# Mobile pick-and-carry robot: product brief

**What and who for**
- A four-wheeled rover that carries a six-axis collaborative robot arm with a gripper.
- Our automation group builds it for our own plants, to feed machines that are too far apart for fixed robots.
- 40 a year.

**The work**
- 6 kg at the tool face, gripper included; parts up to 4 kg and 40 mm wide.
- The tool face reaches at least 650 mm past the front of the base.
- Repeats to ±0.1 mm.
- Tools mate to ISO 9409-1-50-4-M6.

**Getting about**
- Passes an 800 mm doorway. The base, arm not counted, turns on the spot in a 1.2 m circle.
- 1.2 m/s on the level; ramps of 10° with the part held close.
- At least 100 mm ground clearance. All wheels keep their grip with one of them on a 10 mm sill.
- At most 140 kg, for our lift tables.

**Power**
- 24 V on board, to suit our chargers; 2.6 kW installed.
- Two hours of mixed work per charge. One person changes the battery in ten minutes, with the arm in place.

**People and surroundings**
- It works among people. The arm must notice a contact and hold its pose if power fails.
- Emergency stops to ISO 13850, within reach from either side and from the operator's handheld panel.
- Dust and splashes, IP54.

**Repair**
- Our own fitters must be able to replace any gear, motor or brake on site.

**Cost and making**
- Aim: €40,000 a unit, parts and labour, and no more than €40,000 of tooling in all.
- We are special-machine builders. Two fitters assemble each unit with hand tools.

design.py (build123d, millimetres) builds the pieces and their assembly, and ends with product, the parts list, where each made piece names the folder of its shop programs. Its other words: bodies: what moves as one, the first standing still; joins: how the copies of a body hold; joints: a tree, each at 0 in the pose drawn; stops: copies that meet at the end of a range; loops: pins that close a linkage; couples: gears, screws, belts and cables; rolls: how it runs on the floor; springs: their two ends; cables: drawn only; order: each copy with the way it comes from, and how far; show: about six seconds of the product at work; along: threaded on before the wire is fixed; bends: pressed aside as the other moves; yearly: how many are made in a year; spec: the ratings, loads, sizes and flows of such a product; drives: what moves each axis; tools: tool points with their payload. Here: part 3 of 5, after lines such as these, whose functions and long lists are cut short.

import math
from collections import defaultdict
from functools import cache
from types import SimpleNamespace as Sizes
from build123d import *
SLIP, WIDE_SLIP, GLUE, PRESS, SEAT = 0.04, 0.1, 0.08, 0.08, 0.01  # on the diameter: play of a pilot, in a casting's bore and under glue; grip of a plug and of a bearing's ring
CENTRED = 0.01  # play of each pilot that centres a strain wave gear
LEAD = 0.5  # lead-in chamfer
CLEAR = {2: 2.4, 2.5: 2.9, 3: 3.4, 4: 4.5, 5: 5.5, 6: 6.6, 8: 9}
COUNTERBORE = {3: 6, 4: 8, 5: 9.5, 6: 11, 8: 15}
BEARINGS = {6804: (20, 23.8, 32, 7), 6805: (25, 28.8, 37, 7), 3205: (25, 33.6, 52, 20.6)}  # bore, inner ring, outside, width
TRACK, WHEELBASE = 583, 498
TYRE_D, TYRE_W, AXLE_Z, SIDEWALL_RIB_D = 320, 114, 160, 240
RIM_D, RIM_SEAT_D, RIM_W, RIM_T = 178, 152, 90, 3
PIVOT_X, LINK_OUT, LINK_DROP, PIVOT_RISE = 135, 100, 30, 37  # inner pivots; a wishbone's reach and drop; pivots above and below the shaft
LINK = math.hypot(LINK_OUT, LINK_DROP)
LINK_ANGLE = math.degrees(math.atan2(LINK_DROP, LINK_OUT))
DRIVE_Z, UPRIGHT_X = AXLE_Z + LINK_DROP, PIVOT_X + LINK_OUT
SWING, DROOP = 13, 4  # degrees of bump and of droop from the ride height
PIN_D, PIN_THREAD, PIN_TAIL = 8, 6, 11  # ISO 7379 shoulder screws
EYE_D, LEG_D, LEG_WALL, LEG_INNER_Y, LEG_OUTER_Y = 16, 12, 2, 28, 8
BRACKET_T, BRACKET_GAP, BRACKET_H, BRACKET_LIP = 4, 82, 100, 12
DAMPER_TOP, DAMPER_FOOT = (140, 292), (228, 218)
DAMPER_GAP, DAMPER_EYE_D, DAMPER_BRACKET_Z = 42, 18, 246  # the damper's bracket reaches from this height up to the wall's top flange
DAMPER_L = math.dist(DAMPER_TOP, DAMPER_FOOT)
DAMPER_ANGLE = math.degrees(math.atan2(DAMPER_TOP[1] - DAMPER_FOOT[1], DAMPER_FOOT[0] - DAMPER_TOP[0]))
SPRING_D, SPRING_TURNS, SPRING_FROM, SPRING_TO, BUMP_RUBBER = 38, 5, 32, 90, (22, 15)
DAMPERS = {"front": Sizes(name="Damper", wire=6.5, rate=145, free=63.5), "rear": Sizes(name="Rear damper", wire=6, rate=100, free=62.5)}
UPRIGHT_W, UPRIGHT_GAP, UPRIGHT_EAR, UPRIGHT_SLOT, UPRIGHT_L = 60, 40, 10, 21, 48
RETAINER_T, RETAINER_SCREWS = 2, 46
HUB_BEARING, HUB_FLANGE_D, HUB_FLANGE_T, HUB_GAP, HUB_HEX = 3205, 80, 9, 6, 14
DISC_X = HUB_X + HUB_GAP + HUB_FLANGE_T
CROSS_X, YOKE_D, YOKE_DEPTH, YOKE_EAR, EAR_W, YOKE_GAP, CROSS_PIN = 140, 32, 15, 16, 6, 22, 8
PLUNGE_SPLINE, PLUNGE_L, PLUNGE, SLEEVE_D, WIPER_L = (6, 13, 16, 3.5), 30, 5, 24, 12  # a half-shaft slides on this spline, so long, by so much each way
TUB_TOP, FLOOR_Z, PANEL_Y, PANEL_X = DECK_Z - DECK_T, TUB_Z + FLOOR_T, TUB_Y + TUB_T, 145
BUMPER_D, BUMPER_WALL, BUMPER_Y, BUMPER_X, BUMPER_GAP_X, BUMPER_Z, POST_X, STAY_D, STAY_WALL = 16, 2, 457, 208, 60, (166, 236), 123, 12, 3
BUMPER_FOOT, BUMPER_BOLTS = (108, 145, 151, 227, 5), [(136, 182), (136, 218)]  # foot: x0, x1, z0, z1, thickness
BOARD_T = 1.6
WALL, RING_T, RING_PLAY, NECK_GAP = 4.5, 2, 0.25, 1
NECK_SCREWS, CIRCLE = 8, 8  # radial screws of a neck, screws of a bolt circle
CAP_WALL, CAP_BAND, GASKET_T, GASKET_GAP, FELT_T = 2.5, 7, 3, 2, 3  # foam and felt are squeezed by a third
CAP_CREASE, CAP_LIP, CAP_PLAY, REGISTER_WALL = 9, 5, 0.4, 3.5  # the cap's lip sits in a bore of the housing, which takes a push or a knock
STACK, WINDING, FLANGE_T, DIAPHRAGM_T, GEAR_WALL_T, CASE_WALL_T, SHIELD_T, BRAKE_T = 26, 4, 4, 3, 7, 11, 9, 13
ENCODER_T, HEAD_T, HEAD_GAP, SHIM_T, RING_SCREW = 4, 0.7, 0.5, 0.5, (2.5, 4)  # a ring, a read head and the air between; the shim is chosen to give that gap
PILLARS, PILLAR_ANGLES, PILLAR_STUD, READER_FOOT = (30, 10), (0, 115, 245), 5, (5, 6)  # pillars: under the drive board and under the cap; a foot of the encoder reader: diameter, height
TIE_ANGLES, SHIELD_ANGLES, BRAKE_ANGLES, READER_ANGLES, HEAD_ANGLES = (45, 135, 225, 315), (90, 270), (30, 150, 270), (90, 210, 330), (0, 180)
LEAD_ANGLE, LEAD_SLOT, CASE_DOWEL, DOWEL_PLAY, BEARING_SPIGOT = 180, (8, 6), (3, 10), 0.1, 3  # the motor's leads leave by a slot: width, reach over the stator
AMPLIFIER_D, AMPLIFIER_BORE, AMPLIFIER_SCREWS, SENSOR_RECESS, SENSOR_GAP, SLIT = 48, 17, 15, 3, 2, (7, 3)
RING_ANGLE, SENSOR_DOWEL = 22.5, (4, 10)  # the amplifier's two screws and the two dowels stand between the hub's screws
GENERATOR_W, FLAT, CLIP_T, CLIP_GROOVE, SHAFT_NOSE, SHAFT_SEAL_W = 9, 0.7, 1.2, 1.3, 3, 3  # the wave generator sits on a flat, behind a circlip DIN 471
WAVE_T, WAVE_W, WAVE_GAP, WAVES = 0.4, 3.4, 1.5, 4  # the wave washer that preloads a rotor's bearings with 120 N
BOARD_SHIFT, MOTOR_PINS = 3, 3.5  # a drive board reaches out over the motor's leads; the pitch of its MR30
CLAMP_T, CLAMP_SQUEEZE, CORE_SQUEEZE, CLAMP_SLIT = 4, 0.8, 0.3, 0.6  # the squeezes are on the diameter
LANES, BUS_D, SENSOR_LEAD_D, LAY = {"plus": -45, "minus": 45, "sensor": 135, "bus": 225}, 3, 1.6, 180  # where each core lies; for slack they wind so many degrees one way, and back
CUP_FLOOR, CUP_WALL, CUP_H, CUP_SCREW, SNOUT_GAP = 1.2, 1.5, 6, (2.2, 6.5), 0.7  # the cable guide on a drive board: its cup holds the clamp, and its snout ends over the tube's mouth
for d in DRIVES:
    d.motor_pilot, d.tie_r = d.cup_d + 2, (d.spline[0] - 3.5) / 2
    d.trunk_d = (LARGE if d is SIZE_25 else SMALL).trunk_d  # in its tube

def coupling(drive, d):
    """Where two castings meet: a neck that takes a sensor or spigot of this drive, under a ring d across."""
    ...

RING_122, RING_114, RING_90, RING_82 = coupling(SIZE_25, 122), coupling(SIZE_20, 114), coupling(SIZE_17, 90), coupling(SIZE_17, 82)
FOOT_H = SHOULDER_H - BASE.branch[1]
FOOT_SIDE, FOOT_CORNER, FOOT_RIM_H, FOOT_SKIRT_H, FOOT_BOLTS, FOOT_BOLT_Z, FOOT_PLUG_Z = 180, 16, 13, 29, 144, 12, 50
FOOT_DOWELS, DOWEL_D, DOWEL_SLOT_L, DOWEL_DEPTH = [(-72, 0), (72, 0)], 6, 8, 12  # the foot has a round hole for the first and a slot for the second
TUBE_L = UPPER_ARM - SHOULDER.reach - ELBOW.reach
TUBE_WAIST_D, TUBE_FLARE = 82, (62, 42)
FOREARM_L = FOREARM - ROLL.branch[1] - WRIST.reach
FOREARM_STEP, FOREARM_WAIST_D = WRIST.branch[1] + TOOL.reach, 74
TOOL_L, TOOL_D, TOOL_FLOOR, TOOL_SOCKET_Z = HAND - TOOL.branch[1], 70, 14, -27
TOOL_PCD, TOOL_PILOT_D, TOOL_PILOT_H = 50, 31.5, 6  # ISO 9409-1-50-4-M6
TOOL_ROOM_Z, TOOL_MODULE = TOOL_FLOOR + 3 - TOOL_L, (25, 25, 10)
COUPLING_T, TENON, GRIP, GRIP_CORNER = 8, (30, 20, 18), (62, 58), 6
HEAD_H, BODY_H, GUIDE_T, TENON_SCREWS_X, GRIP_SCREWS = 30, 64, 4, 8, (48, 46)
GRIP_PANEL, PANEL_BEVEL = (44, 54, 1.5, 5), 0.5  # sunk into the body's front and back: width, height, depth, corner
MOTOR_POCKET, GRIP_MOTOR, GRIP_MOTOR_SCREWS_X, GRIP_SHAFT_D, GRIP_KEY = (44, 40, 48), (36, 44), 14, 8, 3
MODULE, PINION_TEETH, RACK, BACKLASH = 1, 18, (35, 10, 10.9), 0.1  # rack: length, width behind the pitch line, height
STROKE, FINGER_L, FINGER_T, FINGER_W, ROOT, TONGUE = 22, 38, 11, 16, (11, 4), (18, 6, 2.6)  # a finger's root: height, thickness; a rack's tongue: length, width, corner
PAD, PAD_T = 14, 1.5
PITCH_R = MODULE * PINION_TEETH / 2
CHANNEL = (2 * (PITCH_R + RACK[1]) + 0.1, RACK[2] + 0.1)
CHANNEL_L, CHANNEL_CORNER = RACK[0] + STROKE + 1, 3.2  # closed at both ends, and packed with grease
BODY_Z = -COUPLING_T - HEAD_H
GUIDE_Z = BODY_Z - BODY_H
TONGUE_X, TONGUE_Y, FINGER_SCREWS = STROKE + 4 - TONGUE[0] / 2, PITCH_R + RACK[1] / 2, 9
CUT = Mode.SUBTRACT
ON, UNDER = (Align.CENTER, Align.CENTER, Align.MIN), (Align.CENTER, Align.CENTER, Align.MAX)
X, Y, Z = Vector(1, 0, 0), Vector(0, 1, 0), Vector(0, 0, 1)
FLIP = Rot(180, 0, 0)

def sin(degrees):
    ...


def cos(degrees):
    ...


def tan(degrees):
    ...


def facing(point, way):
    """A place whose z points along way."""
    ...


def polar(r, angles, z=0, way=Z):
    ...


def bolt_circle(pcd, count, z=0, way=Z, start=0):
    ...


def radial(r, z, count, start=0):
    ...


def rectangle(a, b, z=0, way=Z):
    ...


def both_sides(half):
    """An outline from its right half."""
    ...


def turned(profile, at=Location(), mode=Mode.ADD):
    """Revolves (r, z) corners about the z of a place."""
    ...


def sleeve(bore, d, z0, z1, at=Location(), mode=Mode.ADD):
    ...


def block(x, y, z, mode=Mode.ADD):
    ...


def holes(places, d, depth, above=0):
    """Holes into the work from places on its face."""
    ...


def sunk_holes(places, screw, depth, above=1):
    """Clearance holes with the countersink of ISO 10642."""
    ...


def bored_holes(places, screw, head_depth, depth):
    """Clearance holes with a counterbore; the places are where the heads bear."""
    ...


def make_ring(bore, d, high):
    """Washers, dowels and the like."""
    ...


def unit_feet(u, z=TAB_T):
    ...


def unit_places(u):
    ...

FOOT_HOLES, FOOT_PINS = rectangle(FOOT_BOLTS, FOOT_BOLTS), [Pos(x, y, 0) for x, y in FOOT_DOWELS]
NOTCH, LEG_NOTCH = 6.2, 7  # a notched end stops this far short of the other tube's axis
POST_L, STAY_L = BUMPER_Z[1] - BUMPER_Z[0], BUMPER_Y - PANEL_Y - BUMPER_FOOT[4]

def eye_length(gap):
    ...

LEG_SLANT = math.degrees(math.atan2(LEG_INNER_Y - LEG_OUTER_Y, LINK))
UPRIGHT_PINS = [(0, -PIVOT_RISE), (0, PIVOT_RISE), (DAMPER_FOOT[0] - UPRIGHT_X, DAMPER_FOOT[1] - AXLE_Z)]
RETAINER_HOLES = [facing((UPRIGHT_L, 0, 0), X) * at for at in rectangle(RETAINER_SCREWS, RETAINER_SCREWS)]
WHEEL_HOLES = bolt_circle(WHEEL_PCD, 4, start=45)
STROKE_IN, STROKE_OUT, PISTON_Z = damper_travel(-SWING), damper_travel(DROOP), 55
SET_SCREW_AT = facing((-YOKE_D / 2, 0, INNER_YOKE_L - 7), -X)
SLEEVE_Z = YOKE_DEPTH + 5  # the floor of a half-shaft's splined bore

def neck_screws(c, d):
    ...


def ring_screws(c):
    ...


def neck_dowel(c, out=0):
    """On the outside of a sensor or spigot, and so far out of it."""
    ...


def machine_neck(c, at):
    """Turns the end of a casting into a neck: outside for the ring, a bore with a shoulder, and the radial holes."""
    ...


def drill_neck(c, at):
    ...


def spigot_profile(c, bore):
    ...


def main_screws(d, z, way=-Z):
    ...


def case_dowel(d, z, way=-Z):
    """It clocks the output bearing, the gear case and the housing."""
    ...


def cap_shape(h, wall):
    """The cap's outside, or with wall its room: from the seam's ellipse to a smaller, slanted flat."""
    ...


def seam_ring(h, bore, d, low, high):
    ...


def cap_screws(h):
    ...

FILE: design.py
def make_cap(h):
    d, lip, gap, (x, z, _, slant) = 2 * h.belly[0], h.register_d - CAP_PLAY, GASKET_GAP / cos(h.seam[1]), h.crown
    crease = Pos(x, 0, z - CAP_CREASE) * Rot(0, -slant, 0) * Solid.make_cylinder(d, 1)
    with BuildPart() as cap:
        add(cap_shape(h, 0))
        add(crease - cap_shape(h, 0.5), mode=CUT)
        add(cap_shape(h, CAP_WALL), mode=CUT)
        add([seam_ring(h, lip - 3.6, d + 0.8, gap, CAP_BAND), seam_ring(h, lip - 3.6, lip, -CAP_LIP, gap + 1)])
        add([cap_shape(h, 1) & at * Pos(0, 0, -3) * Solid.make_cylinder(5, 50) for at in cap_screws(h)])
        bored_holes(cap_screws(h), 3, 50, 3)
    return cap.part


def make_gasket(h):
    r, slant = h.belly[0], h.seam[1]
    with BuildPart() as gasket:
        with BuildSketch():
            Ellipse(r / cos(slant), r)
            Ellipse((r - REGISTER_WALL + 0.3) / cos(slant), r - REGISTER_WALL + 0.3, mode=CUT)
        extrude(amount=GASKET_T)
    return gasket.part


def make_ring_half(c):
    """Half of the ring that covers a neck's screws; it lies toward +x."""
    with BuildPart() as half:
        turned([(c.neck_d / 2, 0.2 - c.w), (c.d / 2, 0.2 - c.w, 0.4), (c.d / 2, -0.6, 0.4), (c.neck_d / 2, -0.6)])
        split(bisect_by=Plane.YZ.offset(0.15))
        sunk_holes(ring_screws(c)[:1], 2, 4)
    return half.part


FOOT_NECK = Pos(0, 0, FOOT_H) * Rot(0, 0, 90)
FOOT_PLUG = facing((RING_122.d / 2 - 0.5, 0, FOOT_PLUG_Z), X)


@cache
def foot_body():
    r, top = RING_122.d / 2, FOOT_H - RING_122.w
    with BuildPart() as body:
        with BuildSketch(Plane.XZ) as section:
            Polygon((0, 0), (130, 0), (130, FOOT_RIM_H - 1), (r + 1, FOOT_SKIRT_H), (r, top), (0, top), align=None)
            fillet([v for v in section.vertices() if abs(v.Y - FOOT_SKIRT_H) < 0.01], 6)
        revolve(axis=Axis.Z)
        with BuildSketch():
            RectangleRounded(FOOT_SIDE, FOOT_SIDE, FOOT_CORNER)
        extrude(amount=FOOT_H, taper=2, mode=Mode.INTERSECT)
    return body.part


def foot_room(past):
    r, narrow, top = RING_122.d / 2 - 8, RING_122.bore / 2 - 5, FOOT_H - RING_122.w
    return [(0, -past), (r, -past), (r, top - 12), (narrow, top - 5), (narrow, FOOT_H + past), (0, FOOT_H + past)]


def foot_pocket(past):
    """The skirt is hollow underneath, but for its rim and the bosses of bolts and dowels"""
    with BuildPart() as pocket:
        with BuildSketch(Plane.XY.offset(-past)) as plan:
            Rectangle(FOOT_SIDE - 20, FOOT_SIDE - 20)
            for places, r in ((FOOT_HOLES, 15), (FOOT_PINS, 10)):
                with Locations(places):
                    Circle(r, mode=CUT)
            fillet(plan.vertices(), 4)
        extrude(amount=FOOT_SKIRT_H + past)
        turned([(0, -past), (130, -past), (130, FOOT_RIM_H - 8), (RING_122.d / 2, FOOT_SKIRT_H - 7), (0, FOOT_SKIRT_H - 7)], mode=Mode.INTERSECT)
    return pocket.part


@cache
def make_foot():
    with BuildPart() as foot:
        add(foot_body())
        sleeve(0, RING_122.d - 1, -RING_122.w, 0, FOOT_NECK)
        turned(foot_room(1), mode=CUT)
        add(foot_pocket(1), mode=CUT)
        machine_neck(RING_122, FOOT_NECK)
        bored_holes([Pos(0, 0, FOOT_BOLT_Z) * at for at in FOOT_HOLES], 8, FOOT_SKIRT_H, FOOT_BOLT_Z)
        holes([FOOT_PINS[0] * FLIP], DOWEL_D, DOWEL_DEPTH)
        with BuildSketch():
            with Locations(FOOT_PINS[1]):
                SlotOverall(DOWEL_SLOT_L, DOWEL_D)
        extrude(amount=DOWEL_DEPTH, mode=CUT)
        holes([FOOT_PLUG], 24, 0, above=3)
        holes([FOOT_PLUG], 16, 12)
    return foot.part


TUBE_ENDS = (Location(), Pos(0, 0, TUBE_L) * Rot(0, 180, 0))
SPIGOT_WALL = 9


def upper_arm_shape(wall, past=0):
    """The waisted tube between the spigots, or with wall its room."""
    r, waist, (low, high) = RING_114.d / 2 - wall, TUBE_WAIST_D / 2 - wall, TUBE_FLARE
    end, step = (RING_114.bore / 2 - SPIGOT_WALL, 6) if wall else (r, 0)
    with BuildPart() as shape:
        with BuildSketch(Plane.XZ):
            with BuildLine():
                Bezier((end, step), (end - 3, 0.25 * low), (waist, 0.4 * low), (waist, low + 15))
                Line((waist, low + 15), (waist, TUBE_L - high - 15))
                Bezier((waist, TUBE_L - high - 15), (waist, TUBE_L - 0.55 * high), (end - 3, TUBE_L - 0.3 * high), (end, TUBE_L - step))
                Polyline((end, TUBE_L - step), *[(end, TUBE_L + past)] * bool(past), (0, TUBE_L + past), (0, -past), *[(end, -past)] * bool(past), (end, step))
            make_face()
        revolve(axis=Axis.Z)
    return shape.part


@cache
def make_upper_arm():
    c = RING_114
    with BuildPart() as arm:
        add(upper_arm_shape(0))
        for end in TUBE_ENDS:
            turned(spigot_profile(c, 0), end)
        add(upper_arm_shape(WALL, c.w + 1), mode=CUT)
        holes([end * at for end in TUBE_ENDS for at in neck_screws(c, c.bore)], c.screw, SPIGOT_WALL + 1)
        holes([end * neck_dowel(c) for end in TUBE_ENDS], SENSOR_DOWEL[0], SPIGOT_WALL + 1)
    return arm.part


FOREARM_END = Pos(FOREARM_STEP, 0, -FOREARM_L) * Rot(0, 0, -90)


def forearm_centre(t):
    """The middle of the forearm, t of the way from its neck to its spigot, and its slope there"""
    span = FOREARM_L - RING_90.w
    return Vector(FOREARM_STEP * t * t * (3 - 2 * t), 0, -RING_90.w - span * t), FOREARM_STEP * 6 * t * (1 - t) / span


def forearm_shape(wall):
    sections = []
    for k in range(15):
        t = k / 14
        centre, slope = forearm_centre(t)
        r = RING_90.d / 2 - (RING_90.d - FOREARM_WAIST_D) / 2 * sin(180 * t) ** 2 - wall
        if wall and k in (0, 1, 13, 14):
            narrow = RING_90.bore / 2 - (5 if k < 2 else SPIGOT_WALL - 1)
            r = narrow if k in (0, 14) else (narrow + 2 * r) / 3
        sections.append(Wire([Edge.make_ellipse(r * math.hypot(1, slope), r, Plane(centre))]))
    return Solid.make_loft(sections)


def forearm_room(past):
    c = RING_90
    with BuildPart() as room:
        add(forearm_shape(WALL))
        sleeve(0, c.bore - 10, -c.w, past)
        sleeve(0, c.bore - 2 * (SPIGOT_WALL - 1), -c.w - past, 0, FOREARM_END)
    return room.part


@cache
def make_forearm():
    c = RING_90
    with BuildPart() as arm:
        add(forearm_shape(0))
        sleeve(0, c.d - 1, -c.w, 0)
        turned(spigot_profile(c, 0), FOREARM_END)
        add(forearm_room(1), mode=CUT)
        machine_neck(c, Location())
        holes([FOREARM_END * at for at in neck_screws(c, c.bore)], c.screw, SPIGOT_WALL)
        holes([FOREARM_END * neck_dowel(c)], SENSOR_DOWEL[0], SPIGOT_WALL)
    return arm.part


TOOL_HOLES, TOOL_PIN = bolt_circle(TOOL_PCD, 4, -TOOL_L, -Z, 45), facing((0, TOOL_PCD / 2, -TOOL_L), -Z)
TOOL_SOCKET = facing((0, 36, TOOL_SOCKET_Z), Y)


def tool_flange_profile():
    """Its face is ISO 9409-1-50-4-M6."""
    c, room = RING_82, RING_82.bore / 2 - 4
    return [(0, TOOL_PILOT_H - TOOL_L), (TOOL_PILOT_D / 2, TOOL_PILOT_H - TOOL_L), (TOOL_PILOT_D / 2, -TOOL_L, LEAD), (TOOL_D / 2, -TOOL_L, 1), (TOOL_D / 2, -42), (TOOL_D / 2 + 1.5, -32), (c.d / 2, -c.w - 4), (c.d / 2, -c.w),
            (c.neck_d / 2, -c.w), (c.neck_d / 2, -NECK_GAP), (c.bore / 2, -NECK_GAP, LEAD), (c.bore / 2, -c.w), (room, -c.w), (room, TOOL_ROOM_Z), (0, TOOL_ROOM_Z)]


@cache
def make_tool_flange():
    with BuildPart() as flange:
        turned(tool_flange_profile())
        drill_neck(RING_82, Location())
        holes(TOOL_HOLES, 6, TOOL_FLOOR - 1)
        holes([TOOL_PIN], DOWEL_D, 10)
        holes([TOOL_SOCKET], 13, 0, above=6)
        holes([TOOL_SOCKET], 8, 8)
    return flange.part


@cache
def make_tool_module():
    with BuildPart() as module:
        Box(*TOOL_MODULE, align=ON)
        fillet(module.edges().filter_by(Axis.Z), 1.5)
    return module.part


# ================================================================ arm: what is inside a joint
def hub_screws(d, z, way=-Z):
    return bolt_circle(d.hub_pcd, CIRCLE, z, way)


def hub_dowels(d, z):
    return polar(d.hub_pcd / 2, (RING_ANGLE + 90, RING_ANGLE + 270), z, -Z)


def flex_screws(d, z):
    return bolt_circle(d.boss[2], CIRCLE, z)


def spline_screws(d, z):
    return bolt_circle(d.spline[2], d.spline_screw[1], z, -Z, TIE_ANGLES[0] + 180 / d.spline_screw[1])


def tie_screws(d, z):
    """They pass through end shield and motor case into the gear case."""
    return polar(d.tie_r, TIE_ANGLES, z)


def shield_screws(d, z):
    return polar(d.tie_r, SHIELD_ANGLES, z)


def motor_dowel(d, z, way=Z):
    return polar(d.tie_r, [TIE_ANGLES[0] - 360 / d.spline_screw[1]], z, way)


def brake_screws(f, z):
    return polar(f.brake_pcd / 2, BRAKE_ANGLES, z)


def reader_screws(f, z):
    return polar(f.brake_pcd / 2, READER_ANGLES, z)

def amplifier_screws(z):
    return polar(AMPLIFIER_SCREWS, (RING_ANGLE, RING_ANGLE + 180), z, -Z)


def sensor_profile(d):
    outside, rim, hub, _ = (v / 2 for v in d.sensor)
    bore, w = d.boss[1] / 2, d.ring_w
    return [(bore, SENSOR_RECESS - w), (rim, SENSOR_RECESS - w), (rim, -w), (outside - WIDE_SLIP / 2, -w, LEAD), (outside - WIDE_SLIP / 2, -SENSOR_GAP), (hub - 2, -SENSOR_GAP), (hub - 2, 0), (bore, 0, LEAD)]


HEAD_SEAT = {3: 6, 4: 6.5, 5: 7.5}  # metal under the heads of a sensor's hub screws


# Opposite gauges are wired in parallel, so that tilt and side loads cancel; the two pairs lie a quarter turn apart, so that the gear's ripple does.
GAUGE_SPOKES = [Rot(0, 0, 90 * k) for k in range(4)]


def gauge_place(d):
    """On a spoke, beside its slit."""
    return Pos((d.sensor[1] + d.sensor[2] - 1) / 4, (d.sensor[3] + SLIT[1]) / 4, -SENSOR_GAP)


def make_torque_sensor(d):
    outside, rim, hub, spoke = d.sensor
    c = coupling(d, outside)
    with BuildPart() as sensor:
        turned(sensor_profile(d))
        with BuildSketch() as windows:
            Circle(rim / 2 - 0.5)
            Circle(hub / 2, mode=CUT)
            with PolarLocations(0, 2, angular_range=180):
                Rectangle(outside, spoke, mode=CUT)
            fillet(windows.vertices(), 2.7)
            with PolarLocations((rim + hub - 1) / 4, 4):
                SlotOverall(*SLIT)
        extrude(amount=-d.ring_w, mode=CUT)
        bored_holes(hub_screws(d, -HEAD_SEAT[d.hub_screw[0]]), d.hub_screw[0], d.ring_w, d.ring_w)
        holes(hub_dowels(d, -d.ring_w), SENSOR_DOWEL[0] + DOWEL_PLAY, d.ring_w)  # the output tube centres the hub; the dowels only clock it
        holes(amplifier_screws(SENSOR_RECESS - d.ring_w), 2, 7)
        holes(neck_screws(c, outside), d.neck_screw, (outside - rim) / 2 + 2)
        holes([neck_dowel(c)], SENSOR_DOWEL[0], (outside - rim) / 2 + 2)
    return sensor.part


def gear_case_profile(d):
    """One bore takes the output bearing's spigot and the circular spline; the wave generator passes the other, which centres the motor."""
    f, r, flange, spline, pilot = d.frame, d.case_d / 2, (d.bearing[1] - WIDE_SLIP) / 2, d.spline[0] / 2, d.motor_pilot / 2
    end = f.gear_end + GEAR_WALL_T
    return [(spline, f.bearing_w, LEAD), (flange, f.bearing_w), (flange, f.bearing_w + FLANGE_T, 0.3), (r, f.bearing_w + FLANGE_T), (r, end, LEAD), (pilot, end, LEAD), (pilot, f.gear_end), (spline, f.gear_end)]


def make_gear_case(d):
    f, end = d.frame, d.frame.gear_end + GEAR_WALL_T
    with BuildPart() as case:
        turned(gear_case_profile(d))
        holes(main_screws(d, f.bearing_w), CLEAR[d.main_screw[0]], FLANGE_T)
        holes(case_dowel(d, f.bearing_w), CASE_DOWEL[0], FLANGE_T)
        holes(spline_screws(d, f.gear_end), d.spline_screw[0], GEAR_WALL_T)
        holes(tie_screws(d, end), 3, GEAR_WALL_T)
        holes(motor_dowel(d, end), CASE_DOWEL[0], GEAR_WALL_T)
    return case.part


def case_profile(d):
    """The front bearing floats in its seat, on the wave washer."""
    f, r, stator, pilot = d.frame, d.case_d / 2, d.stator[0] / 2, (d.motor_pilot - CENTRED) / 2
    seat, floor, lip, shoulder = f.ball_d / 2 + SEAT, f.wall_back - f.ball_w - WAVE_GAP, f.ball_d / 2 - WAVE_W - 0.3, f.gear_end + GEAR_WALL_T
    return [(pilot, f.gear_end, LEAD), (pilot, shoulder), (r, shoulder), (r, f.case_end, LEAD), (stator, f.case_end, LEAD), (stator, f.wall_back + WINDING + 1), (stator - 2, f.wall_back + WINDING + 1),
            (stator - 2, f.wall_back), (seat, f.wall_back, LEAD), (seat, floor), (lip, floor), (lip, f.gear_end)]


def make_motor_case(d):
    f = d.frame
    with BuildPart() as case:
        turned(case_profile(d))
        holes(tie_screws(d, f.case_end), CLEAR[3], f.case_end - f.gear_end - GEAR_WALL_T)
        holes(shield_screws(d, f.case_end), 3, 10)
        holes(motor_dowel(d, f.gear_end + GEAR_WALL_T, -Z), CASE_DOWEL[0] + DOWEL_PLAY, 6)
    return case.part


def shield_profile(d):
    """The rear bearing holds the rotor both ways: its outer ring lies between this lip and the brake."""
    f, stator = d.frame, (d.stator[0] - SLIP) / 2
    r, seat, lip, floor = max(d.case_d / 2, f.pillar_r + 4), f.ball_d / 2 + SEAT, f.ball_d / 2 - 2, f.shield_end - f.ball_w
    return [(lip, f.case_end), (stator - 2, f.case_end), (stator - 2, f.case_end - 2), (stator, f.case_end - 2, 0.3), (stator, f.case_end), (r, f.case_end), (r, f.shield_end, LEAD),
            (seat, f.shield_end, LEAD), (seat, floor), (lip, floor)]


def lead_radius(d):
    """The middle of the inner end of the slot for the motor's leads."""
    return d.stator[0] / 2 - LEAD_SLOT[1] + LEAD_SLOT[0] / 2


def make_end_shield(d):
    f = d.frame
    with BuildPart() as shield:
        turned(shield_profile(d))
        holes(shield_screws(d, f.shield_end) + tie_screws(d, f.shield_end), CLEAR[3], SHIELD_T)
        holes(polar(f.pillar_r, PILLAR_ANGLES, f.shield_end) + brake_screws(f, f.shield_end), 3, SHIELD_T + 2)
        with BuildSketch(Plane.XY.offset(f.shield_end)):  # open to the rim, so that the plug needn't pass a hole
            with PolarLocations(lead_radius(d) + 10, 1, LEAD_ANGLE):
                SlotCenterToCenter(20, LEAD_SLOT[0])
        extrude(amount=-SHIELD_T - 2, mode=CUT)
    return shield.part


def make_wave_washer(f):
    outside, steps = f.ball_d / 2 - 0.2, 12 * WAVES
    point = lambda r, z, a: (r * cos(a), r * sin(a), z + (f.wave_free - WAVE_T) * (1 + cos(WAVES * a)) / 2)
    wave = lambda r, z: Edge.make_spline([point(r, z, 360 * k / steps) for k in range(steps)], periodic=True, parameters=list(range(steps + 1)))
    edges = [wave(outside - WAVE_W, 0), wave(outside, 0), wave(outside, WAVE_T), wave(outside - WAVE_W, WAVE_T)]
    with BuildPart() as washer:
        add(Solid(Shell([Face.make_surface_from_curves(edges[k - 1], edges[k]) for k in range(4)])).fix())
    return washer.part


def make_circlip(f):
    with BuildPart() as clip:
        with BuildSketch():
            with Locations((-0.7, 0)):
                Circle(f.clip_d / 2 + 2.2)
            with PolarLocations(f.clip_d / 2 + 1.7, 2, -16, 64):
                Circle(2)
                Circle(1, mode=CUT)
            Circle(f.clip_d / 2, mode=CUT)
            Rectangle(f.hub_d, 1.5, align=(Align.MIN, Align.CENTER), mode=CUT)
        extrude(amount=CLIP_T)
    return clip.part


def flat_bore(f, z0, z1):
    """The bore of a hub that the rotor shaft's flat drives."""
    with BuildSketch(Plane.XY.offset(z0)) as bore:
        Circle(f.hub_d / 2)
        split(bisect_by=Plane.YZ.offset(f.hub_d / 2 - FLAT + SLIP / 2), keep=Keep.BOTTOM)
    return Solid.extrude(bore.sketch.face(), Z * (z1 - z0))


def shaft_profile(f):
    (start, front), (rear, end) = f.hub_seats
    hub, journal, rotor, collar_z = (f.hub_d - SLIP / 2) / 2, (f.journal_d + SEAT) / 2, (f.rotor_seat_d - GLUE) / 2, f.wall_back + 1 + WINDING + STACK
    return [(f.bore / 2, start + SHAFT_SEAL_W), (f.seal_d / 2, start + SHAFT_SEAL_W), (f.seal_d / 2, start, 0.3), (hub, start, LEAD), (hub, front), (journal, front, 0.3), (journal, f.wall_back), (rotor, f.wall_back, 0.3),
            (rotor, collar_z), (rotor + 1.5, collar_z), (rotor + 1.5, collar_z + 3), (rotor, collar_z + 3), (rotor, rear - f.ball_w), (journal, rear - f.ball_w), (journal, rear, 0.3), (hub, rear), (hub, end, LEAD), (f.bore / 2, end)]


def make_rotor_shaft(f):
    with BuildPart() as shaft:
        turned(shaft_profile(f))
        for z in (f.clip_z - CLIP_GROOVE, f.shield_end):
            sleeve(f.clip_d, f.journal_d + 1, z, z + CLIP_GROOVE, mode=CUT)
        for seat in f.hub_seats:
            block((f.hub_d / 2 - FLAT, f.hub_d), (-f.hub_d, f.hub_d), seat, CUT)
    return shaft.part


def make_shaft_seal(f):
    """It turns with the rotor, runs on the output tube, and keeps the gear's grease from brake and encoders."""
    r, outside, w = f.tube[0] / 2, f.seal_d / 2 + 0.04, SHAFT_SEAL_W
    with BuildPart() as seal:
        turned([(outside, 0), (outside, w), (r + 0.6, w), (r - 0.15, 0.6), (r + 0.5, 0.2), (r + 1, w - 0.9), (outside - 0.6, w - 0.9), (outside - 0.6, 0)])
    return seal.part


def tube_profile(d):
    f = d.frame
    r, bore, end, pilot, flange = (f.tube[0] - SLIP) / 2, f.tube[1] / 2, (f.tube_end_d - SLIP) / 2, (d.boss[1] - CENTRED) / 2, (d.boss[0] + 1) / 2
    z, shoulder = f.bearing_w + DIAPHRAGM_T, f.ring_z[1] - SHIM_T
    return [(bore, -5, 0.3), (pilot, -5, 0.4), (pilot, z), (flange, z), (flange, z + FLANGE_T), (r, z + FLANGE_T), (r, shoulder, 0.2), (end, shoulder), (end, f.tube_end, 0.3), (bore, f.tube_end, 0.3)]


def make_output_tube(d):
    with BuildPart() as piece:
        turned(tube_profile(d))
        holes(flex_screws(d, d.frame.bearing_w + DIAPHRAGM_T + FLANGE_T), CLEAR[d.flex_screw[0]], FLANGE_T)
    return piece.part


def make_output_bearing(d, ring):
    (r, outside), w, bore, spigot = (v / 2 for v in d.bearing), d.frame.bearing_w, d.boss[1] / 2, (d.spline[0] - CENTRED) / 2
    rebate, head = d.main_pcd / 2 - COUNTERBORE[d.main_screw[0]] / 2, d.main_screw[0] + 0.5
    race = lambda gap: [(r + gap, w - 8.5), (r + gap + 3, w - 5.5), (r + gap + 3, w - 5), (r + gap, w - 2)]
    with BuildPart() as bearing:
        if ring == "inner":
            turned([(bore, 0), (r, 0, 0.3), *race(0), (r, w), (bore, w, 0.3)])
            holes(hub_screws(d, 0), d.hub_screw[0], w - 4)
            holes(hub_dowels(d, 0), SENSOR_DOWEL[0], SENSOR_DOWEL[1] / 2)
            holes(flex_screws(d, w), d.flex_screw[0], w - 4)
        else:
            turned([(r + 4, 0), (rebate, 0), (rebate, head), (outside - SLIP / 2, head), (outside - SLIP / 2, w, LEAD), (spigot, w), (spigot, w + BEARING_SPIGOT, 0.3), (spigot - 3, w + BEARING_SPIGOT), (spigot - 3, w),
                    (r + 0.06, w), *race(0.06)[::-1], (r + 0.06, 4), (r + 4, 4)])
            holes(main_screws(d, head), CLEAR[d.main_screw[0]], w)
            holes(case_dowel(d, w, Z), CASE_DOWEL[0] + DOWEL_PLAY, 4)
    return bearing.part


def make_lip_seal(d):
    r = d.bearing[0] / 2
    with BuildPart() as seal:
        turned([(r + 4.04, 0.5), (r + 4.04, 4), (r + 3, 4), (r + 3, 1.6), (r + 1.6, 1.6), (r + 0.9, 3.4), (r - 0.15, 3), (r + 0.7, 0.5)])
    return seal.part


def make_felt_ring(d):
    """It is glued to the output bearing's outer ring and wipes the sensor's rim. The spigots beside it go in with sealant"""
    with BuildPart() as felt:
        sleeve(d.sensor[1] - 1, d.main_pcd - COUNTERBORE[d.main_screw[0]], 0, FELT_T)
    return felt.part


def make_circular_spline(d):
    outside, w, _ = d.spline
    with BuildPart() as spline:
        turned([(d.cup_d / 2 + 0.6, -w), ((outside - CENTRED) / 2, -w, 0.3), ((outside - CENTRED) / 2, 0, 0.3), (d.cup_d / 2 + 0.6, 0)])
        holes(spline_screws(d, -w), CLEAR[d.spline_screw[0]], w)
    return spline.part


def make_flexspline(d):
    f, r, boss, bore = d.frame, d.cup_d / 2, d.boss[0] / 2, d.boss[1] / 2
    z, end, teeth = f.bearing_w, f.gear_end - 1, f.gear_end - d.spline[1]
    with BuildPart() as cup:
        turned([(bore, z), (boss, z), (boss, z + 1), (r, z + 1, 1), (r, teeth), (r + 0.5, teeth + 0.5), (r + 0.5, end), (r - 0.6, end), (r - 0.6, z + 1.6, 0.7), (boss, z + 1.6), (boss, z + DIAPHRAGM_T), (bore, z + DIAPHRAGM_T)])
        holes(flex_screws(d, z + DIAPHRAGM_T), CLEAR[d.flex_screw[0]], DIAPHRAGM_T)
    return cup.part


def make_wave_generator(d):
    f, r = d.frame, d.cup_d / 2 - 0.7
    hub, front, z = f.hub_d / 2, f.clip_z, f.gear_end
    with BuildPart() as generator:
        turned([(0, front), (r - 5, front), (r - 5, front + 1.5), (r - 1.5, front + 1.5), (r - 1.5, front), (r, front, 0.4), (r, z - 1.5), (hub + 1.5, z - 1.5), (hub + 1.5, z + 1), (0, z + 1)])
        add(flat_bore(f, front, z + 1), mode=CUT)
    return generator.part


def make_stator(d):
    """Twelve teeth with their coils; z = 0 is the front of the stack."""
    outside, bore = (v / 2 for v in d.stator)
    with BuildPart() as stator:
        sleeve(2 * bore, 2 * outside - SLIP, 0, STACK)
        with Locations((0, 0, STACK / 2)), PolarLocations((outside + bore) / 2 - 1, 12):
            Box(outside - bore - 4.5, 0.48 * bore, STACK + 2 * WINDING)
    return stator.part


def make_rotor(d):
    """Ten magnets on a steel yoke."""
    r = d.stator[1] / 2 - 0.5
    with BuildPart() as rotor:
        with BuildSketch():
            Circle(r)
            with PolarLocations(r, 10):
                Rectangle(3.6, 1.2, mode=CUT)
            Circle(d.frame.rotor_seat_d / 2, mode=CUT)
        extrude(amount=STACK)
    return rotor.part


def make_brake(f, part):
    """Spring-applied: coil and armature in front, the friction disc on its hub between them and the cover plate. z = 0 is the end shield."""
    hub, disc, recess, top = f.hub_d / 2, f.brake_pcd / 2 - 3.2, f.ball_d / 2 - 2, f.ring_z[0] - f.shield_end
    with BuildPart() as brake:
        if part == "body":
            turned([(recess, 0), (f.brake_d / 2, 0), (f.brake_d / 2, BRAKE_T, LEAD), (hub + 3.3, BRAKE_T), (hub + 3.3, 10.6), (disc + 0.5, 10.6), (disc + 0.5, 8.4), (hub + 3.3, 8.4), (hub + 3.3, 2), (recess, 2)])
            holes(brake_screws(f, BRAKE_T), CLEAR[3], BRAKE_T)
            holes(reader_screws(f, BRAKE_T), 3, 6)
        else:
            turned([(0, CLIP_T), (hub + 2.8, CLIP_T), (hub + 2.8, 8.5), (disc, 8.5), (disc, 10.5), (hub + 2.8, 10.5), (hub + 2.8, top), (0, top)])
            add(flat_bore(f, 0, top), mode=CUT)
    return brake.part


def ring_screw(f, on, out):
    """The set screw of an encoder ring, so far out from the shaft that it bears on."""
    return facing(((f.hub_d / 2 - FLAT if on == "rotor" else (f.tube_end_d - SLIP) / 2) + out, 0, ENCODER_T / 2), X)


def ring_thread(f, on):
    """Where the thread for that screw begins, and its length."""
    r = f.hub_d / 2 + 4.5
    return [facing((r, 0, ENCODER_T / 2), X)], r - (f.hub_d if on == "rotor" else f.tube_end_d) / 2


def make_encoder_ring(f, on):
    places, length = ring_thread(f, on)
    with BuildPart() as ring:
        add(make_ring(f.hub_d if on == "rotor" else f.tube_end_d, f.hub_d + 9, ENCODER_T))
        holes(places, RING_SCREW[0], length + 1)
    return ring.part


def make_shim(f):
    with BuildPart() as shim:
        sleeve(f.tube_end_d, f.tube_end_d + 6, 0, SHIM_T)
    return shim.part


def make_cable_bush(d):
    """It brings a wide sensor's bore down to the clamp."""
    return make_ring(d.frame.clamp_d, d.boss[1] + SLIP, CLAMP_T + 1)


def core_d(d, core):
    return {"bus": BUS_D, "sensor": SENSOR_LEAD_D}.get(core, d.trunk_d)


def make_cable_clamp(d):
    """Each core is laid in through its slit, and is gripped when the clamp is pushed into its seat."""
    f = d.frame
    with BuildPart() as clamp:
        with BuildSketch():
            Circle((f.clamp_d + CLAMP_SQUEEZE) / 2)
            for core, angle in LANES.items():
                with PolarLocations(f.lane_r, 1, angle):
                    Circle((core_d(d, core) - CORE_SQUEEZE) / 2, mode=CUT)
                    Rectangle(f.clamp_d, CLAMP_SLIT, align=(Align.MIN, Align.CENTER), mode=CUT)
        extrude(amount=CLAMP_T)
    return clamp.part


def cup_screws(f, z=0, way=-Z):
    return polar(f.clamp_d / 2 + CUP_WALL + 2, (0, 180), z, way)


def make_cable_guide(f):
    """z = 0 is the top of the drive board. Its throat is narrower than the tube's bore, so that the cores touch neither the tube's mouth nor the board."""
    throat, snout, seat, tip = f.throat / 2, f.board_bore / 2 - 0.2, f.clamp_d / 2, f.tube_end + SNOUT_GAP - f.board_top
    with BuildPart() as guide:
        with BuildSketch():
            Circle(seat + CUP_WALL)
            SlotCenterToCenter(2 * cup_screws(f)[0].position.X, 5.6)
        extrude(amount=CUP_H)
        turned([(0, tip), (snout, tip, LEAD), (snout, 0), (0, 0)])
        turned([(0, tip), (throat + 0.4, tip), (throat, tip + 1), (throat, CUP_FLOOR), (seat, CUP_FLOOR), (seat, CUP_H - 0.6), (seat + 0.6, CUP_H), (0, CUP_H)], mode=CUT)
        holes(cup_screws(f), 1.7, CUP_H)
    return guide.part


def make_encoder_reader(f):
    """A three-armed board with two opposed read heads on each face: their mean is blind to a ring that runs off centre, as when the output bearing tilts.
    Its soldered feet stand on the brake, so that nothing but the motor's case bears on it."""
    with BuildPart() as reader:
        with BuildSketch():
            Circle(f.hub_d / 2 + 9)
            for angle in READER_ANGLES:
                with Locations(Rot(0, 0, angle) * Pos(f.brake_pcd / 4, 0)):
                    SlotCenterToCenter(f.brake_pcd / 2, 7)
            Circle(f.tube[0] / 2 + 1, mode=CUT)
        extrude(amount=BOARD_T)
        with Locations(*[Rot(0, 0, angle) * Pos(f.hub_d / 2 + 2.5, 0, BOARD_T / 2) for angle in HEAD_ANGLES]):
            Box(3, 4, BOARD_T + 2 * HEAD_T)
        with Locations(*reader_screws(f, 0)):
            Cylinder(READER_FOOT[0] / 2, READER_FOOT[1], align=UNDER)
        holes(reader_screws(f, BOARD_T), 3.2, BOARD_T + READER_FOOT[1])
    return reader.part


def make_drive_board(f):
    with BuildPart() as board:
        sleeve(0, f.board_d, 0, BOARD_T, Pos(-BOARD_SHIFT, 0, 0))
        holes([Pos(0, 0, BOARD_T)], f.board_bore, BOARD_T)
        holes(polar(f.pillar_r, PILLAR_ANGLES, BOARD_T), 3.2, BOARD_T)
        holes(cup_screws(f), 2.7, BOARD_T)
        for along, d in f.power.pegs:
            holes([Pos(x + along, y, BOARD_T) for x, y in f.power_at.values()], d, BOARD_T)
    return board.part


@cache
def make_amplifier_board():
    with BuildPart() as board:
        sleeve(AMPLIFIER_BORE, AMPLIFIER_D, 0, BOARD_T)
        holes(polar(AMPLIFIER_SCREWS, (-RING_ANGLE, 180 - RING_ANGLE), BOARD_T), 2.2, BOARD_T)
    return board.part


@cache
def make_strain_gauge():
    with BuildPart() as gauge:
        Box(5, 2, 0.3, align=ON)
    return gauge.part


# ================================================================ gripper (the frame of the tool flange's face; the fingers move along x)
COUPLING_HOLES, COUPLING_PIN = bolt_circle(TOOL_PCD, 4, -COUPLING_T, -Z, 45), Pos(TOOL_PCD / 2, 0, 0)
COUPLING_MARK = radial(TOOL_D / 2, -COUPLING_T / 2, 1)[0]  # a dimple on the dowel's side
TENON_HOLES = [facing((x, side * GRIP[1] / 2, -COUPLING_T - 13), Y * side) for side in (-1, 1) for x in (-TENON_SCREWS_X, TENON_SCREWS_X)]
GRIP_MOTOR_Z, CHANNEL_Z = BODY_Z - MOTOR_POCKET[2], GUIDE_Z + CHANNEL[1]
GRIP_MOTOR_HOLES = [facing((x, 0, CHANNEL_Z + 0.2), -Z) for x in (-GRIP_MOTOR_SCREWS_X, GRIP_MOTOR_SCREWS_X)]
GRIP_PLUG = facing((GRIP[0] / 2, 0, BODY_Z + 7), X)
ROOT_Z, ROOT_Y = GUIDE_Z - GUIDE_T - 0.2, TONGUE_Y + TONGUE[1] / 2
FINGER_HOLES = [facing((TONGUE_X + s * FINGER_SCREWS / 2, ROOT_Y, ROOT_Z - ROOT[0] / 2), Y) for s in (-1, 1)]


def coupling_profile():
    pilot = (TOOL_PILOT_D - SLIP) / 2
    return [(0, -COUPLING_T - TENON[2]), (18, -COUPLING_T - TENON[2]), (18, -COUPLING_T), (TOOL_D / 2, -COUPLING_T, LEAD), (TOOL_D / 2, 0, LEAD), (pilot, 0), (pilot, TOOL_PILOT_H - 2, LEAD), (0, TOOL_PILOT_H - 2)]


@cache
def make_coupling():
    with BuildPart() as piece:
        turned(coupling_profile())
        with BuildSketch(Plane.XY.offset(-COUPLING_T)):
            Circle(TOOL_D / 2 - 1)
            RectangleRounded(TENON[0] - 0.06, TENON[1] - 0.06, 5.5, mode=CUT)
        extrude(amount=-TENON[2], mode=CUT)
        chamfer(piece.faces().sort_by(Axis.Z)[0].edges(), 2 * LEAD)
        sunk_holes([at * Pos(0, 0, -0.2) for at in COUPLING_HOLES], 6, COUPLING_T)
        holes([COUPLING_PIN], DOWEL_D, COUPLING_T)
        holes([COUPLING_MARK], 4, 1.5, above=1)
        holes(TENON_HOLES[:2], 4, GRIP[1])
    return piece.part


def grip_block(top, high):
    with BuildSketch(Plane.XY.offset(top)) as section:
        RectangleRounded(*GRIP, GRIP_CORNER)
    extrude(section.sketch, -high)


@cache
def make_gripper_head():
    with BuildPart() as head:
        grip_block(-COUPLING_T, HEAD_H)
        with BuildSketch(Plane.XY.offset(-COUPLING_T)):
            RectangleRounded(*TENON[:2], 5.5)
        extrude(amount=-HEAD_H, mode=CUT)
        chamfer(head.faces().sort_by(Axis.Z)[-1].inner_wires()[0].edges(), 2 * LEAD)
        bored_holes(rectangle(*GRIP_SCREWS, -COUPLING_T - 4.5), 4, 4.5, HEAD_H)
        bored_holes([at * Pos(0, 0, -2) for at in TENON_HOLES], 4, 2, GRIP[1] / 2)
        holes([GRIP_PLUG], 8, GRIP[0] / 2)
    return head.part


@cache
def make_gripper_body():
    with BuildPart() as body:
        grip_block(BODY_Z, BODY_H)
        with BuildSketch(Plane.XY.offset(BODY_Z)):
            RectangleRounded(*MOTOR_POCKET[:2], 9)
        extrude(amount=-MOTOR_POCKET[2], mode=CUT)
        with BuildSketch(Plane.XY.offset(GUIDE_Z)):
            RectangleRounded(CHANNEL_L, CHANNEL[0], CHANNEL_CORNER)
        extrude(amount=CHANNEL[1], mode=CUT)
        for side in (-1, 1):
            with BuildSketch(Plane((0, side * GRIP[1] / 2, BODY_Z - BODY_H / 2), x_dir=X, z_dir=Y * side)):
                RectangleRounded(*GRIP_PANEL[:2], GRIP_PANEL[3])
            extrude(amount=-GRIP_PANEL[2], mode=CUT)
            chamfer(body.faces().sort_by(Axis((0, 0, 0), Y * side))[-1].inner_wires()[0].edges(), PANEL_BEVEL)
        holes([Pos(0, 0, GRIP_MOTOR_Z)], 12, 6)
        sunk_holes(GRIP_MOTOR_HOLES, 3, 6, above=0.2)
        holes(rectangle(*GRIP_SCREWS, BODY_Z), 4, 14)
        holes(rectangle(*GRIP_SCREWS, GUIDE_Z, -Z), 3, 10)
    return body.part


@cache
def make_guide_plate():
    """The ends of its slots stop the fingers."""
    with BuildPart() as plate:
        grip_block(GUIDE_Z, GUIDE_T)
        with BuildSketch(Plane.XY.offset(GUIDE_Z)):
            with Locations(*[(s * (TONGUE_X - STROKE / 2), s * TONGUE_Y) for s in (-1, 1)]):
                RectangleRounded(TONGUE[0] + STROKE, TONGUE[1] + 0.1, TONGUE[2])
        extrude(amount=-GUIDE_T, mode=CUT)
        sunk_holes(rectangle(*GRIP_SCREWS, GUIDE_Z - GUIDE_T, -Z), 3, GUIDE_T)
    return plate.part


@cache
def make_pinion():
    base, root, tip = PITCH_R * cos(20), PITCH_R - 1.25 * MODULE, PITCH_R + MODULE
    involute = lambda r: math.tan(a := math.acos(min(base / r, 1))) - a
    half = lambda r: math.degrees((math.pi * MODULE - BACKLASH) / 4 / PITCH_R + involute(PITCH_R) - involute(r))
    flank = lambda s: [(r * cos(half(r)), s * r * sin(half(r))) for r in (base + (tip - base) * k / 4 for k in range(5))]
    with BuildPart() as pinion:
        with BuildSketch(mode=Mode.PRIVATE) as tooth:
            with BuildLine():
                for s in (-1, 1):
                    Spline(*flank(s))
                Line(flank(-1)[-1], flank(1)[-1])
                Polyline(flank(1)[0], (0, 0), flank(-1)[0])
            make_face()
        with BuildSketch():
            Circle(root)
            with PolarLocations(0, PINION_TEETH):
                add(tooth.sketch)
        extrude(amount=RACK[2] - 1)
        Hole(GRIP_SHAFT_D / 2)
        block((0, GRIP_SHAFT_D / 2 + 1.4), (-GRIP_KEY / 2, GRIP_KEY / 2), (0, RACK[2]), CUT)
    return pinion.part


RACK_X = ((STROKE - RACK[0]) / 2, (STROKE + RACK[0]) / 2)
TOOTH = math.pi * MODULE
RACK_PHASE = TOOTH / 2  # the middle of a gap, with a tooth of the pinion along x


@cache
def make_rack():
    """The rack of the finger at +x, open. Its tongue reaches through the guide plate."""
    with BuildPart() as rack:
        block(RACK_X, (PITCH_R - MODULE, PITCH_R + RACK[1]), (GUIDE_Z, GUIDE_Z + RACK[2]))
        fillet(rack.edges().filter_by(Axis.Z).group_by(Axis.Y)[-1], CHANNEL_CORNER)
        with BuildSketch(Plane.XY.offset(GUIDE_Z)):
            gap = lambda y: (TOOTH + BACKLASH) / 4 - y * tan(20)
            with Locations(*[(RACK_PHASE + k * TOOTH, PITCH_R) for k in range(-4, 10)]):
                Polygon(*both_sides([(gap(-MODULE), -MODULE), (gap(1.25 * MODULE), 1.25 * MODULE)]), align=None)
        extrude(amount=RACK[2], mode=CUT)
        with BuildSketch(Plane.XY.offset(GUIDE_Z)):
            with Locations((TONGUE_X, TONGUE_Y)):
                RectangleRounded(*TONGUE)
        extrude(amount=ROOT_Z - ROOT[0] - GUIDE_Z)
        holes(FINGER_HOLES, 3, TONGUE[1])
    return rack.part


@cache
def make_finger():
    face, back, tip, y = STROKE + PAD_T, STROKE + FINGER_T, ROOT_Z - FINGER_L, FINGER_W / 2
    with BuildPart() as finger:
        with BuildSketch(Plane.XZ.offset(y)) as blade:
            Polygon((STROKE + 4, ROOT_Z), (back, ROOT_Z), (back, tip), (face, tip), (face, tip + PAD + 5), (STROKE + 4, tip + PAD + 10), align=None)
            fillet([v for v in blade.vertices() if v.Y < ROOT_Z], 3.5)
        extrude(amount=-y - ROOT_Y)
        block((STROKE, back), (y, ROOT_Y), (tip, ROOT_Z - ROOT[0]), CUT)
        block((TONGUE_X - TONGUE[0] / 2, back), (ROOT_Y, ROOT_Y + ROOT[1]), (ROOT_Z - ROOT[0], ROOT_Z))
        holes([at * Pos(0, 0, ROOT[1]) for at in FINGER_HOLES], CLEAR[3], ROOT[1])
    return finger.part


PAD_AT = Plane((STROKE + PAD_T, 0, ROOT_Z - FINGER_L + 4 + PAD / 2), x_dir=Y, z_dir=-X).location


@cache
def make_finger_pad():
    with BuildPart() as pad:
        with BuildSketch():
            RectangleRounded(PAD, PAD, 2)
        extrude(amount=PAD_T)
    return pad.part


@cache
def make_gripper_motor():
    """z = 0 is its face."""
    d, length = GRIP_MOTOR
    with BuildPart() as motor:
        turned([(GRIP_SHAFT_D / 2 + 0.03, -3), (5.98, -3), (5.98, 0), (d / 2, 0), (d / 2, 20), (d / 2 - 1, 20), (d / 2 - 1, length, 1), (0, length), (0, 10), (GRIP_SHAFT_D / 2 + 0.03, 10)])
        holes([facing((x, 0, 0), -Z) for x in (-GRIP_MOTOR_SCREWS_X, GRIP_MOTOR_SCREWS_X)], 3, 8)
    return motor.part


@cache
def make_gripper_motor_shaft():
    end = GUIDE_Z + 1 - GRIP_MOTOR_Z
    with BuildPart() as shaft:
        turned([(0, end), (GRIP_SHAFT_D / 2 - 0.01, end, 0.3), (GRIP_SHAFT_D / 2 - 0.01, 9.95), (0, 9.95)])
        block((0, GRIP_SHAFT_D / 2 + 1.2), (0.01 - GRIP_KEY / 2, GRIP_KEY / 2 - 0.01), (end + 0.5, end + 9))  # key 3 x 3
    return shaft.part


# ================================================================ where each copy sits, what holds it, and the order of assembly
PLACES, BODIES, PIECES = defaultdict(list), defaultdict(list, frame=[]), {}
JOINS, JOINTS, LOOPS, STOPS, COUPLES, SPRINGS, BENDS, MOTORS, CABLES = [], [], [], [], [], [], [], [], []


def xyz(v):
    return [round(c, 7) + 0 for c in v]


def spot(at, *point):
    return xyz((at * Pos(*point)).position)


def way(at, direction=Z):
    return xyz((at * Pos(direction)).position - at.position)


def hinge(name, on, moves, at, axis=Z, **more):
    JOINTS.append({"name": name, "type": "hinge", "on": on, "moves": moves, "at": spot(at, 0, 0, 0), "axis": way(at, axis), **more})


class Bench:
    """The steps that build one group. Places and directions are given in the frame that the bench stands in."""

    def __init__(self, name, body="frame", at=Location()):
        self.name, self.body, self.at, self.steps = name, body, at, []

    def moved(self, at, body=None):
        """The same group, worked on in another frame."""
        other = Bench(self.name, body or self.body, at)
        other.steps = self.steps
        return other

    def fit(self, piece, place=Location(), body=None):
        PLACES[piece].append(self.at * place)
        BODIES[body or self.body].append(name := f"{piece}-{len(PLACES[piece])}")
        return name

    def step(self, names, direction, travel, then=None):
        """then: a second move, for what sits inside."""
        moves = {"path": [way(self.at, direction * travel), way(self.at, then)]} if then else {"from": way(self.at, direction), "travel": travel}
        self.steps.append({"put": names, **moves} if self.steps else {"put": names})

    def put(self, piece, place=Location(), direction=None, travel=60, **joins):
        """One copy, from the z of its place unless told otherwise; joins: weld=[copies], glue=[copies] and so on."""
        name = self.fit(piece, place)
        self.step([name], direction or Vector(way(place)), travel)
        JOINS.extend([name, other, how] for how, others in joins.items() for other in others)
        return name

    def put_all(self, piece, places, travel=40, then=None, **joins):
        """Copies that come along the z of their places."""
        names, ways = [self.fit(piece, at) for at in places], [way(at) for at in places]
        for direction in dict.fromkeys(map(tuple, ways)):
            self.step([n for n, w in zip(names, ways) if tuple(w) == direction], Vector(direction), travel, then)
        JOINS.extend([name, other, how] for how, others in joins.items() for other in others for name in names)
        return names

    def screws(self, standard, d, length, places, then=None):
        # cap screws are of class 12.9; every screw in metal without a lock nut goes in with thread locker
        size = f"{d}x{length}" if standard == "TAPPING" else f"M{d}x{length}"
        piece = {"ISO4762": "Cap", "ISO7380": "Button", "ISO10642": "Countersunk", "ISO4017": "Hexagon", "ISO4026": "Set", "TAPPING": "Tapping"}[standard] + f" screw {size}"
        PIECES[piece] = {"bought": f"{standard} {size}", "finish": "zinc steel"}
        return self.put_all(piece, places, length + 3, then)

    def panel_nuts(self, d, places, wall, then=None):
        self.put_all(f"Panel nut M{d}", [at * Pos(0, 0, -wall) * FLIP for at in places], 30, then)

    def bearing(self, number, place, inner_body, outer_body, direction, travel):
        inner, outer = self.fit(f"Bearing {number} inner", place, inner_body), self.fit(f"Bearing {number} outer", place, outer_body)
        self.step([inner, outer], direction, travel)
        return inner, outer

    def take(self, group, direction, travel):
        self.steps.append({"group": group.name, "steps": group.steps})
        self.steps.append({"put": ["@" + group.name], "from": way(self.at, direction), "travel": travel})


def wire(d, finish, *legs):
    """A cable through corners that are rounded to three diameters and more; a leg is a body, a frame and points in it."""
    corners = [(body, Vector(spot(at, *p))) for body, at, points in legs for p in points]
    ways = [(b[1] - a[1]).normalized() for a, b in zip(corners, corners[1:])]
    cuts = [0, *[3.3 * d * tan(u.get_angle(v) / 2) for u, v in zip(ways, ways[1:])], 0]
    through = []
    for k, direction in enumerate(ways):
        (first, a), (second, b) = corners[k : k + 2]
        room = min(1, (b - a).length / (cuts[k] + cuts[k + 1] + 1e-6))
        start, end = a + direction * cuts[k] * room, b - direction * cuts[k + 1] * room
        through += [[first, xyz(start), xyz(direction)]] + [[second, xyz(end), xyz(direction)]] * ((end - start).length > 1)
    CABLES.append({"d": d, "finish": finish, "through": through})


def lead(d, finish, *points):
    wire(d, finish, ("frame", Location(), points))


# ---------------------------------------------------------------- the base
def build_bumper(name, end):
    b = Bench(name, at=end)
    along = lambda origin, x, z: Plane(origin, x_dir=x, z_dir=z).location
    bars = [along((-BUMPER_X, -BUMPER_Y, BUMPER_Z[0]), X, Z)]
    lower = b.put("Lower bar", bars[0])
    for s in (-1, 1):
        post = b.put("Bumper post", along((s * POST_X, -BUMPER_Y, BUMPER_Z[0] + NOTCH), Z, X), Z, weld=[lower])
        bars.append(along((s * BUMPER_GAP_X, -BUMPER_Y, BUMPER_Z[1]), X * s, Z))
        b.put("Upper bar", bars[-1], Z, weld=[post])
        stay = b.put("Bumper stay", along((s * POST_X, -BUMPER_Y + STAY_L, BUMPER_Z[0]), -Y, X), Y, weld=[lower])
        b.put("Bumper foot", along((0, -PANEL_Y - BUMPER_FOOT[4] / 2, 0), X * s, -Y * s), Y, weld=[stay])
    tubes = [lower, *[f"Upper bar-{len(PLACES['Upper bar']) - k}" for k in (1, 0)]]
    for name, at, length in zip(tubes, bars, (2 * BUMPER_X, BUMPER_X - BUMPER_GAP_X, BUMPER_X - BUMPER_GAP_X)):
        b.put_all("Tube plug", [at * facing((0, 0, 0), -X), at * facing((length, 0, 0), X)], 15, press=[name])
    return b


def build_wishbone(name, at):
    """at: the inner pivot, x toward the outer one."""
    b = Bench(name, name, at)
    inner = b.put("Inner eye", facing((0, 0, 0), Y))
    legs = [b.put("Wishbone leg", Rot(90 * s, 0, 0) * Pos(0, 0, LEG_INNER_Y) * Rot(0, LEG_SLANT, 0) * Pos(LEG_NOTCH, 0, 0), X, weld=[inner]) for s in (-1, 1)]
    outer = b.put("Outer eye", facing((LINK, 0, 0), Y), X, weld=legs)
    for eye, x, gap in ((inner, 0, BRACKET_GAP), (outer, LINK, UPRIGHT_GAP)):
        b.put_all("Bush", [facing((x, s * eye_length(gap) / 2, 0), Y * s) for s in (-1, 1)], 15, press=[eye])
    return b


def pin(b, length, middle):
    """Along y through both legs of a fork. Its nut bears on the end of its shoulder, and leaves the fork unsqueezed."""
    end = middle * facing((0, length / 2, 0), Y)
    b.put_all(f"Shoulder screw 8x{length}", [middle * facing((0, -length / 2, 0), -Y)], length + PIN_TAIL + 3)
    b.put_all("Flange nut M6", [end], PIN_TAIL + 3)


def inward(name):
    """Turns a bracket or motor over where its +y would point away from the middle of the tub."""
    return FLIP if name in ("front right", "rear left") else Location()

def build_corner(base, name, at, motor_shaft):
    b, upright, wheel, shaft, slider = base.moved(at), f"{name} upright", f"{name} wheel", f"{name} half shaft", f"{name} slider"
    lower, upper, damper, rod = (f"{name} {part}" for part in ("lower wishbone", "upper wishbone", "damper", "damper rod"))
    droop = Rot(0, LINK_ANGLE, 0)
    inner, outer = Pos(CROSS_X, 0, DRIVE_Z), Pos(CROSS_X + LINK_OUT, 0, AXLE_Z)
    along = lambda z, x: Plane((0, 0, 0), x_dir=x, z_dir=z).location
    yoke_at = inner * along(-X, Y)
    b.step([b.fit("Inner yoke", yoke_at, f"{name} drive"), b.fit("Cross", inner * droop * along(X, Y), f"{name} inner cross"), b.fit("Half shaft", inner * droop * along(X, Z), shaft),
            b.fit("Half shaft slider", inner * droop * along(X, Z), slider), b.fit("Cross", outer * droop * along(X, Y), f"{name} outer cross"), b.fit("Outer yoke", outer * along(X, Y), wheel)], X, 40)
    b.moved(at, f"{name} drive").screws("ISO4026", 5, 6, [yoke_at * SET_SCREW_AT])
    for body, rise in ((lower, -PIVOT_RISE), (upper, PIVOT_RISE)):
        b.take(build_wishbone(body, at * Pos(PIVOT_X, 0, DRIVE_Z + rise) * droop), X, 40)
        pin(b, BRACKET_GAP + 2 * BRACKET_T, Pos(PIVOT_X, 0, DRIVE_Z + rise) * inward(name) * FLIP)

    knuckle, width = Pos(UPRIGHT_X, 0, AXLE_Z), BEARINGS[HUB_BEARING][3]
    u = Bench(upright, upright, at * knuckle)
    body = u.put("Upright")
    inner_ring, outer_ring = u.bearing(HUB_BEARING, facing((UPRIGHT_L - width, 0, 0), X), wheel, upright, X, 40)
    JOINS.append([outer_ring, body, "press"])
    u.put("Bearing retainer", Pos(UPRIGHT_L, 0, 0) * along(X, Y))
    u.screws("ISO7380", 4, 10, [p * Pos(0, 0, RETAINER_T) for p in RETAINER_HOLES])
    disc = Pos(DISC_X, 0, AXLE_Z) * along(X, Y)
    u.moved(at, wheel).put("Hub", disc, press=[inner_ring])
    b.take(u, X, 110)
    w = b.moved(at, wheel)
    w.put("Washer M12", disc * Pos(0, 0, RIM_T + 1), travel=25)
    w.put("Lock nut M12", disc * Pos(0, 0, RIM_T + 3.5), travel=25)

    strut = Pos(DAMPER_TOP[0], 0, DAMPER_TOP[1]) * Rot(0, 90 + DAMPER_ANGLE, 0)
    kind = DAMPERS[name.split()[0]].name
    parts = [b.fit(f"{kind} {part}", strut, body) for part, body in (("body", damper), ("rod", rod), ("spring", damper), ("bump rubber", rod))]
    b.step(parts, Vector(1, 0, 0.25).normalized(), 120)
    pin(b, DAMPER_GAP + 2 * BRACKET_T, Pos(DAMPER_TOP[0], 0, DAMPER_TOP[1]))
    for x, z in UPRIGHT_PINS:
        pin(b.moved(at, upright), UPRIGHT_W, knuckle * Pos(x, 0, z))

    axle = Pos(TRACK / 2, 0, AXLE_Z)
    tread = X if name in ("front left", "rear right") else -X  # the chevrons of the front and the rear tyres point opposite ways
    rim, tyre = w.fit("Rim", axle * along(X, Y)), w.fit("Tyre", axle * along(tread, -Z))
    w.step([rim, tyre], X, 120)
    w.screws("ISO4017", 8, 12, [disc * Pos(0, 0, RIM_T) * p for p in WHEEL_HOLES])

    hinge(lower, "frame", lower, at * Pos(PIVOT_X, 0, DRIVE_Z - PIVOT_RISE), Y, range=[-SWING, DROOP])
    hinge(upper, "frame", upper, at * Pos(PIVOT_X, 0, DRIVE_Z + PIVOT_RISE), Y)
    hinge(upright, lower, upright, at * knuckle * Pos(0, 0, -PIVOT_RISE), Y)
    hinge(wheel, upright, wheel, at * axle, X)
    hinge(damper, "frame", damper, at * strut, Y)
    JOINTS.append({"name": rod, "type": "slide", "on": damper, "moves": rod, "at": spot(at * strut, 0, 0, PISTON_Z), "axis": way(at * strut)})
    hinge(f"{name} drive", "frame", f"{name} drive", at * inner, X)
    hinge(f"{name} inner cross", f"{name} drive", f"{name} inner cross", at * inner, Y)
    hinge(shaft, f"{name} inner cross", shaft, at * inner * droop, Z)
    JOINTS.append({"name": slider, "type": "slide", "on": shaft, "moves": slider, "at": spot(at * inner * droop, SLEEVE_Z + PLUNGE_L / 2, 0, 0), "axis": way(at * droop, X)})
    hinge(f"{name} outer cross", slider, f"{name} outer cross", at * outer * droop, Z)
    trunnions = [([f"{name} outer cross", wheel], outer * Pos(0, s * (YOKE_GAP + EAR_W) / 2, 0)) for s in (-1, 1)]
    LOOPS.extend({"between": pair, "at": spot(at * place, 0, 0, 0), "axis": way(at, Y)}
                 for pair, place in (([upper, upright], knuckle * Pos(0, 0, PIVOT_RISE)), ([rod, upright], strut * Pos(0, 0, DAMPER_L)), *trunnions))
    STOPS.extend({"joint": lower, "at": angle, "between": parts[:2]} for angle in (-SWING, DROOP))
    BENDS.append([parts[3], parts[0]])
    SPRINGS.append({"copy": parts[2], "from": [damper, spot(at * strut, 0, 0, SPRING_FROM)], "to": [rod, spot(at * strut, 0, 0, SPRING_TO)]})
    MOTORS.append({"joint": wheel, "by": motor_shaft, "rated": 38, "peak": 90, "speed": 522, "brake": True})  # through the half-shaft
    return [wheel, tyre]


def put_units(b, units):
    for name, u in units.items():
        for at in unit_places(u):
            b.put(name, at, Y * math.copysign(1, at.position.Y) if name == "Wheel driver" else Z, 260)
        b.screws("ISO4762", 4, 6, [at * foot for at in unit_places(u) for foot in unit_feet(u)])
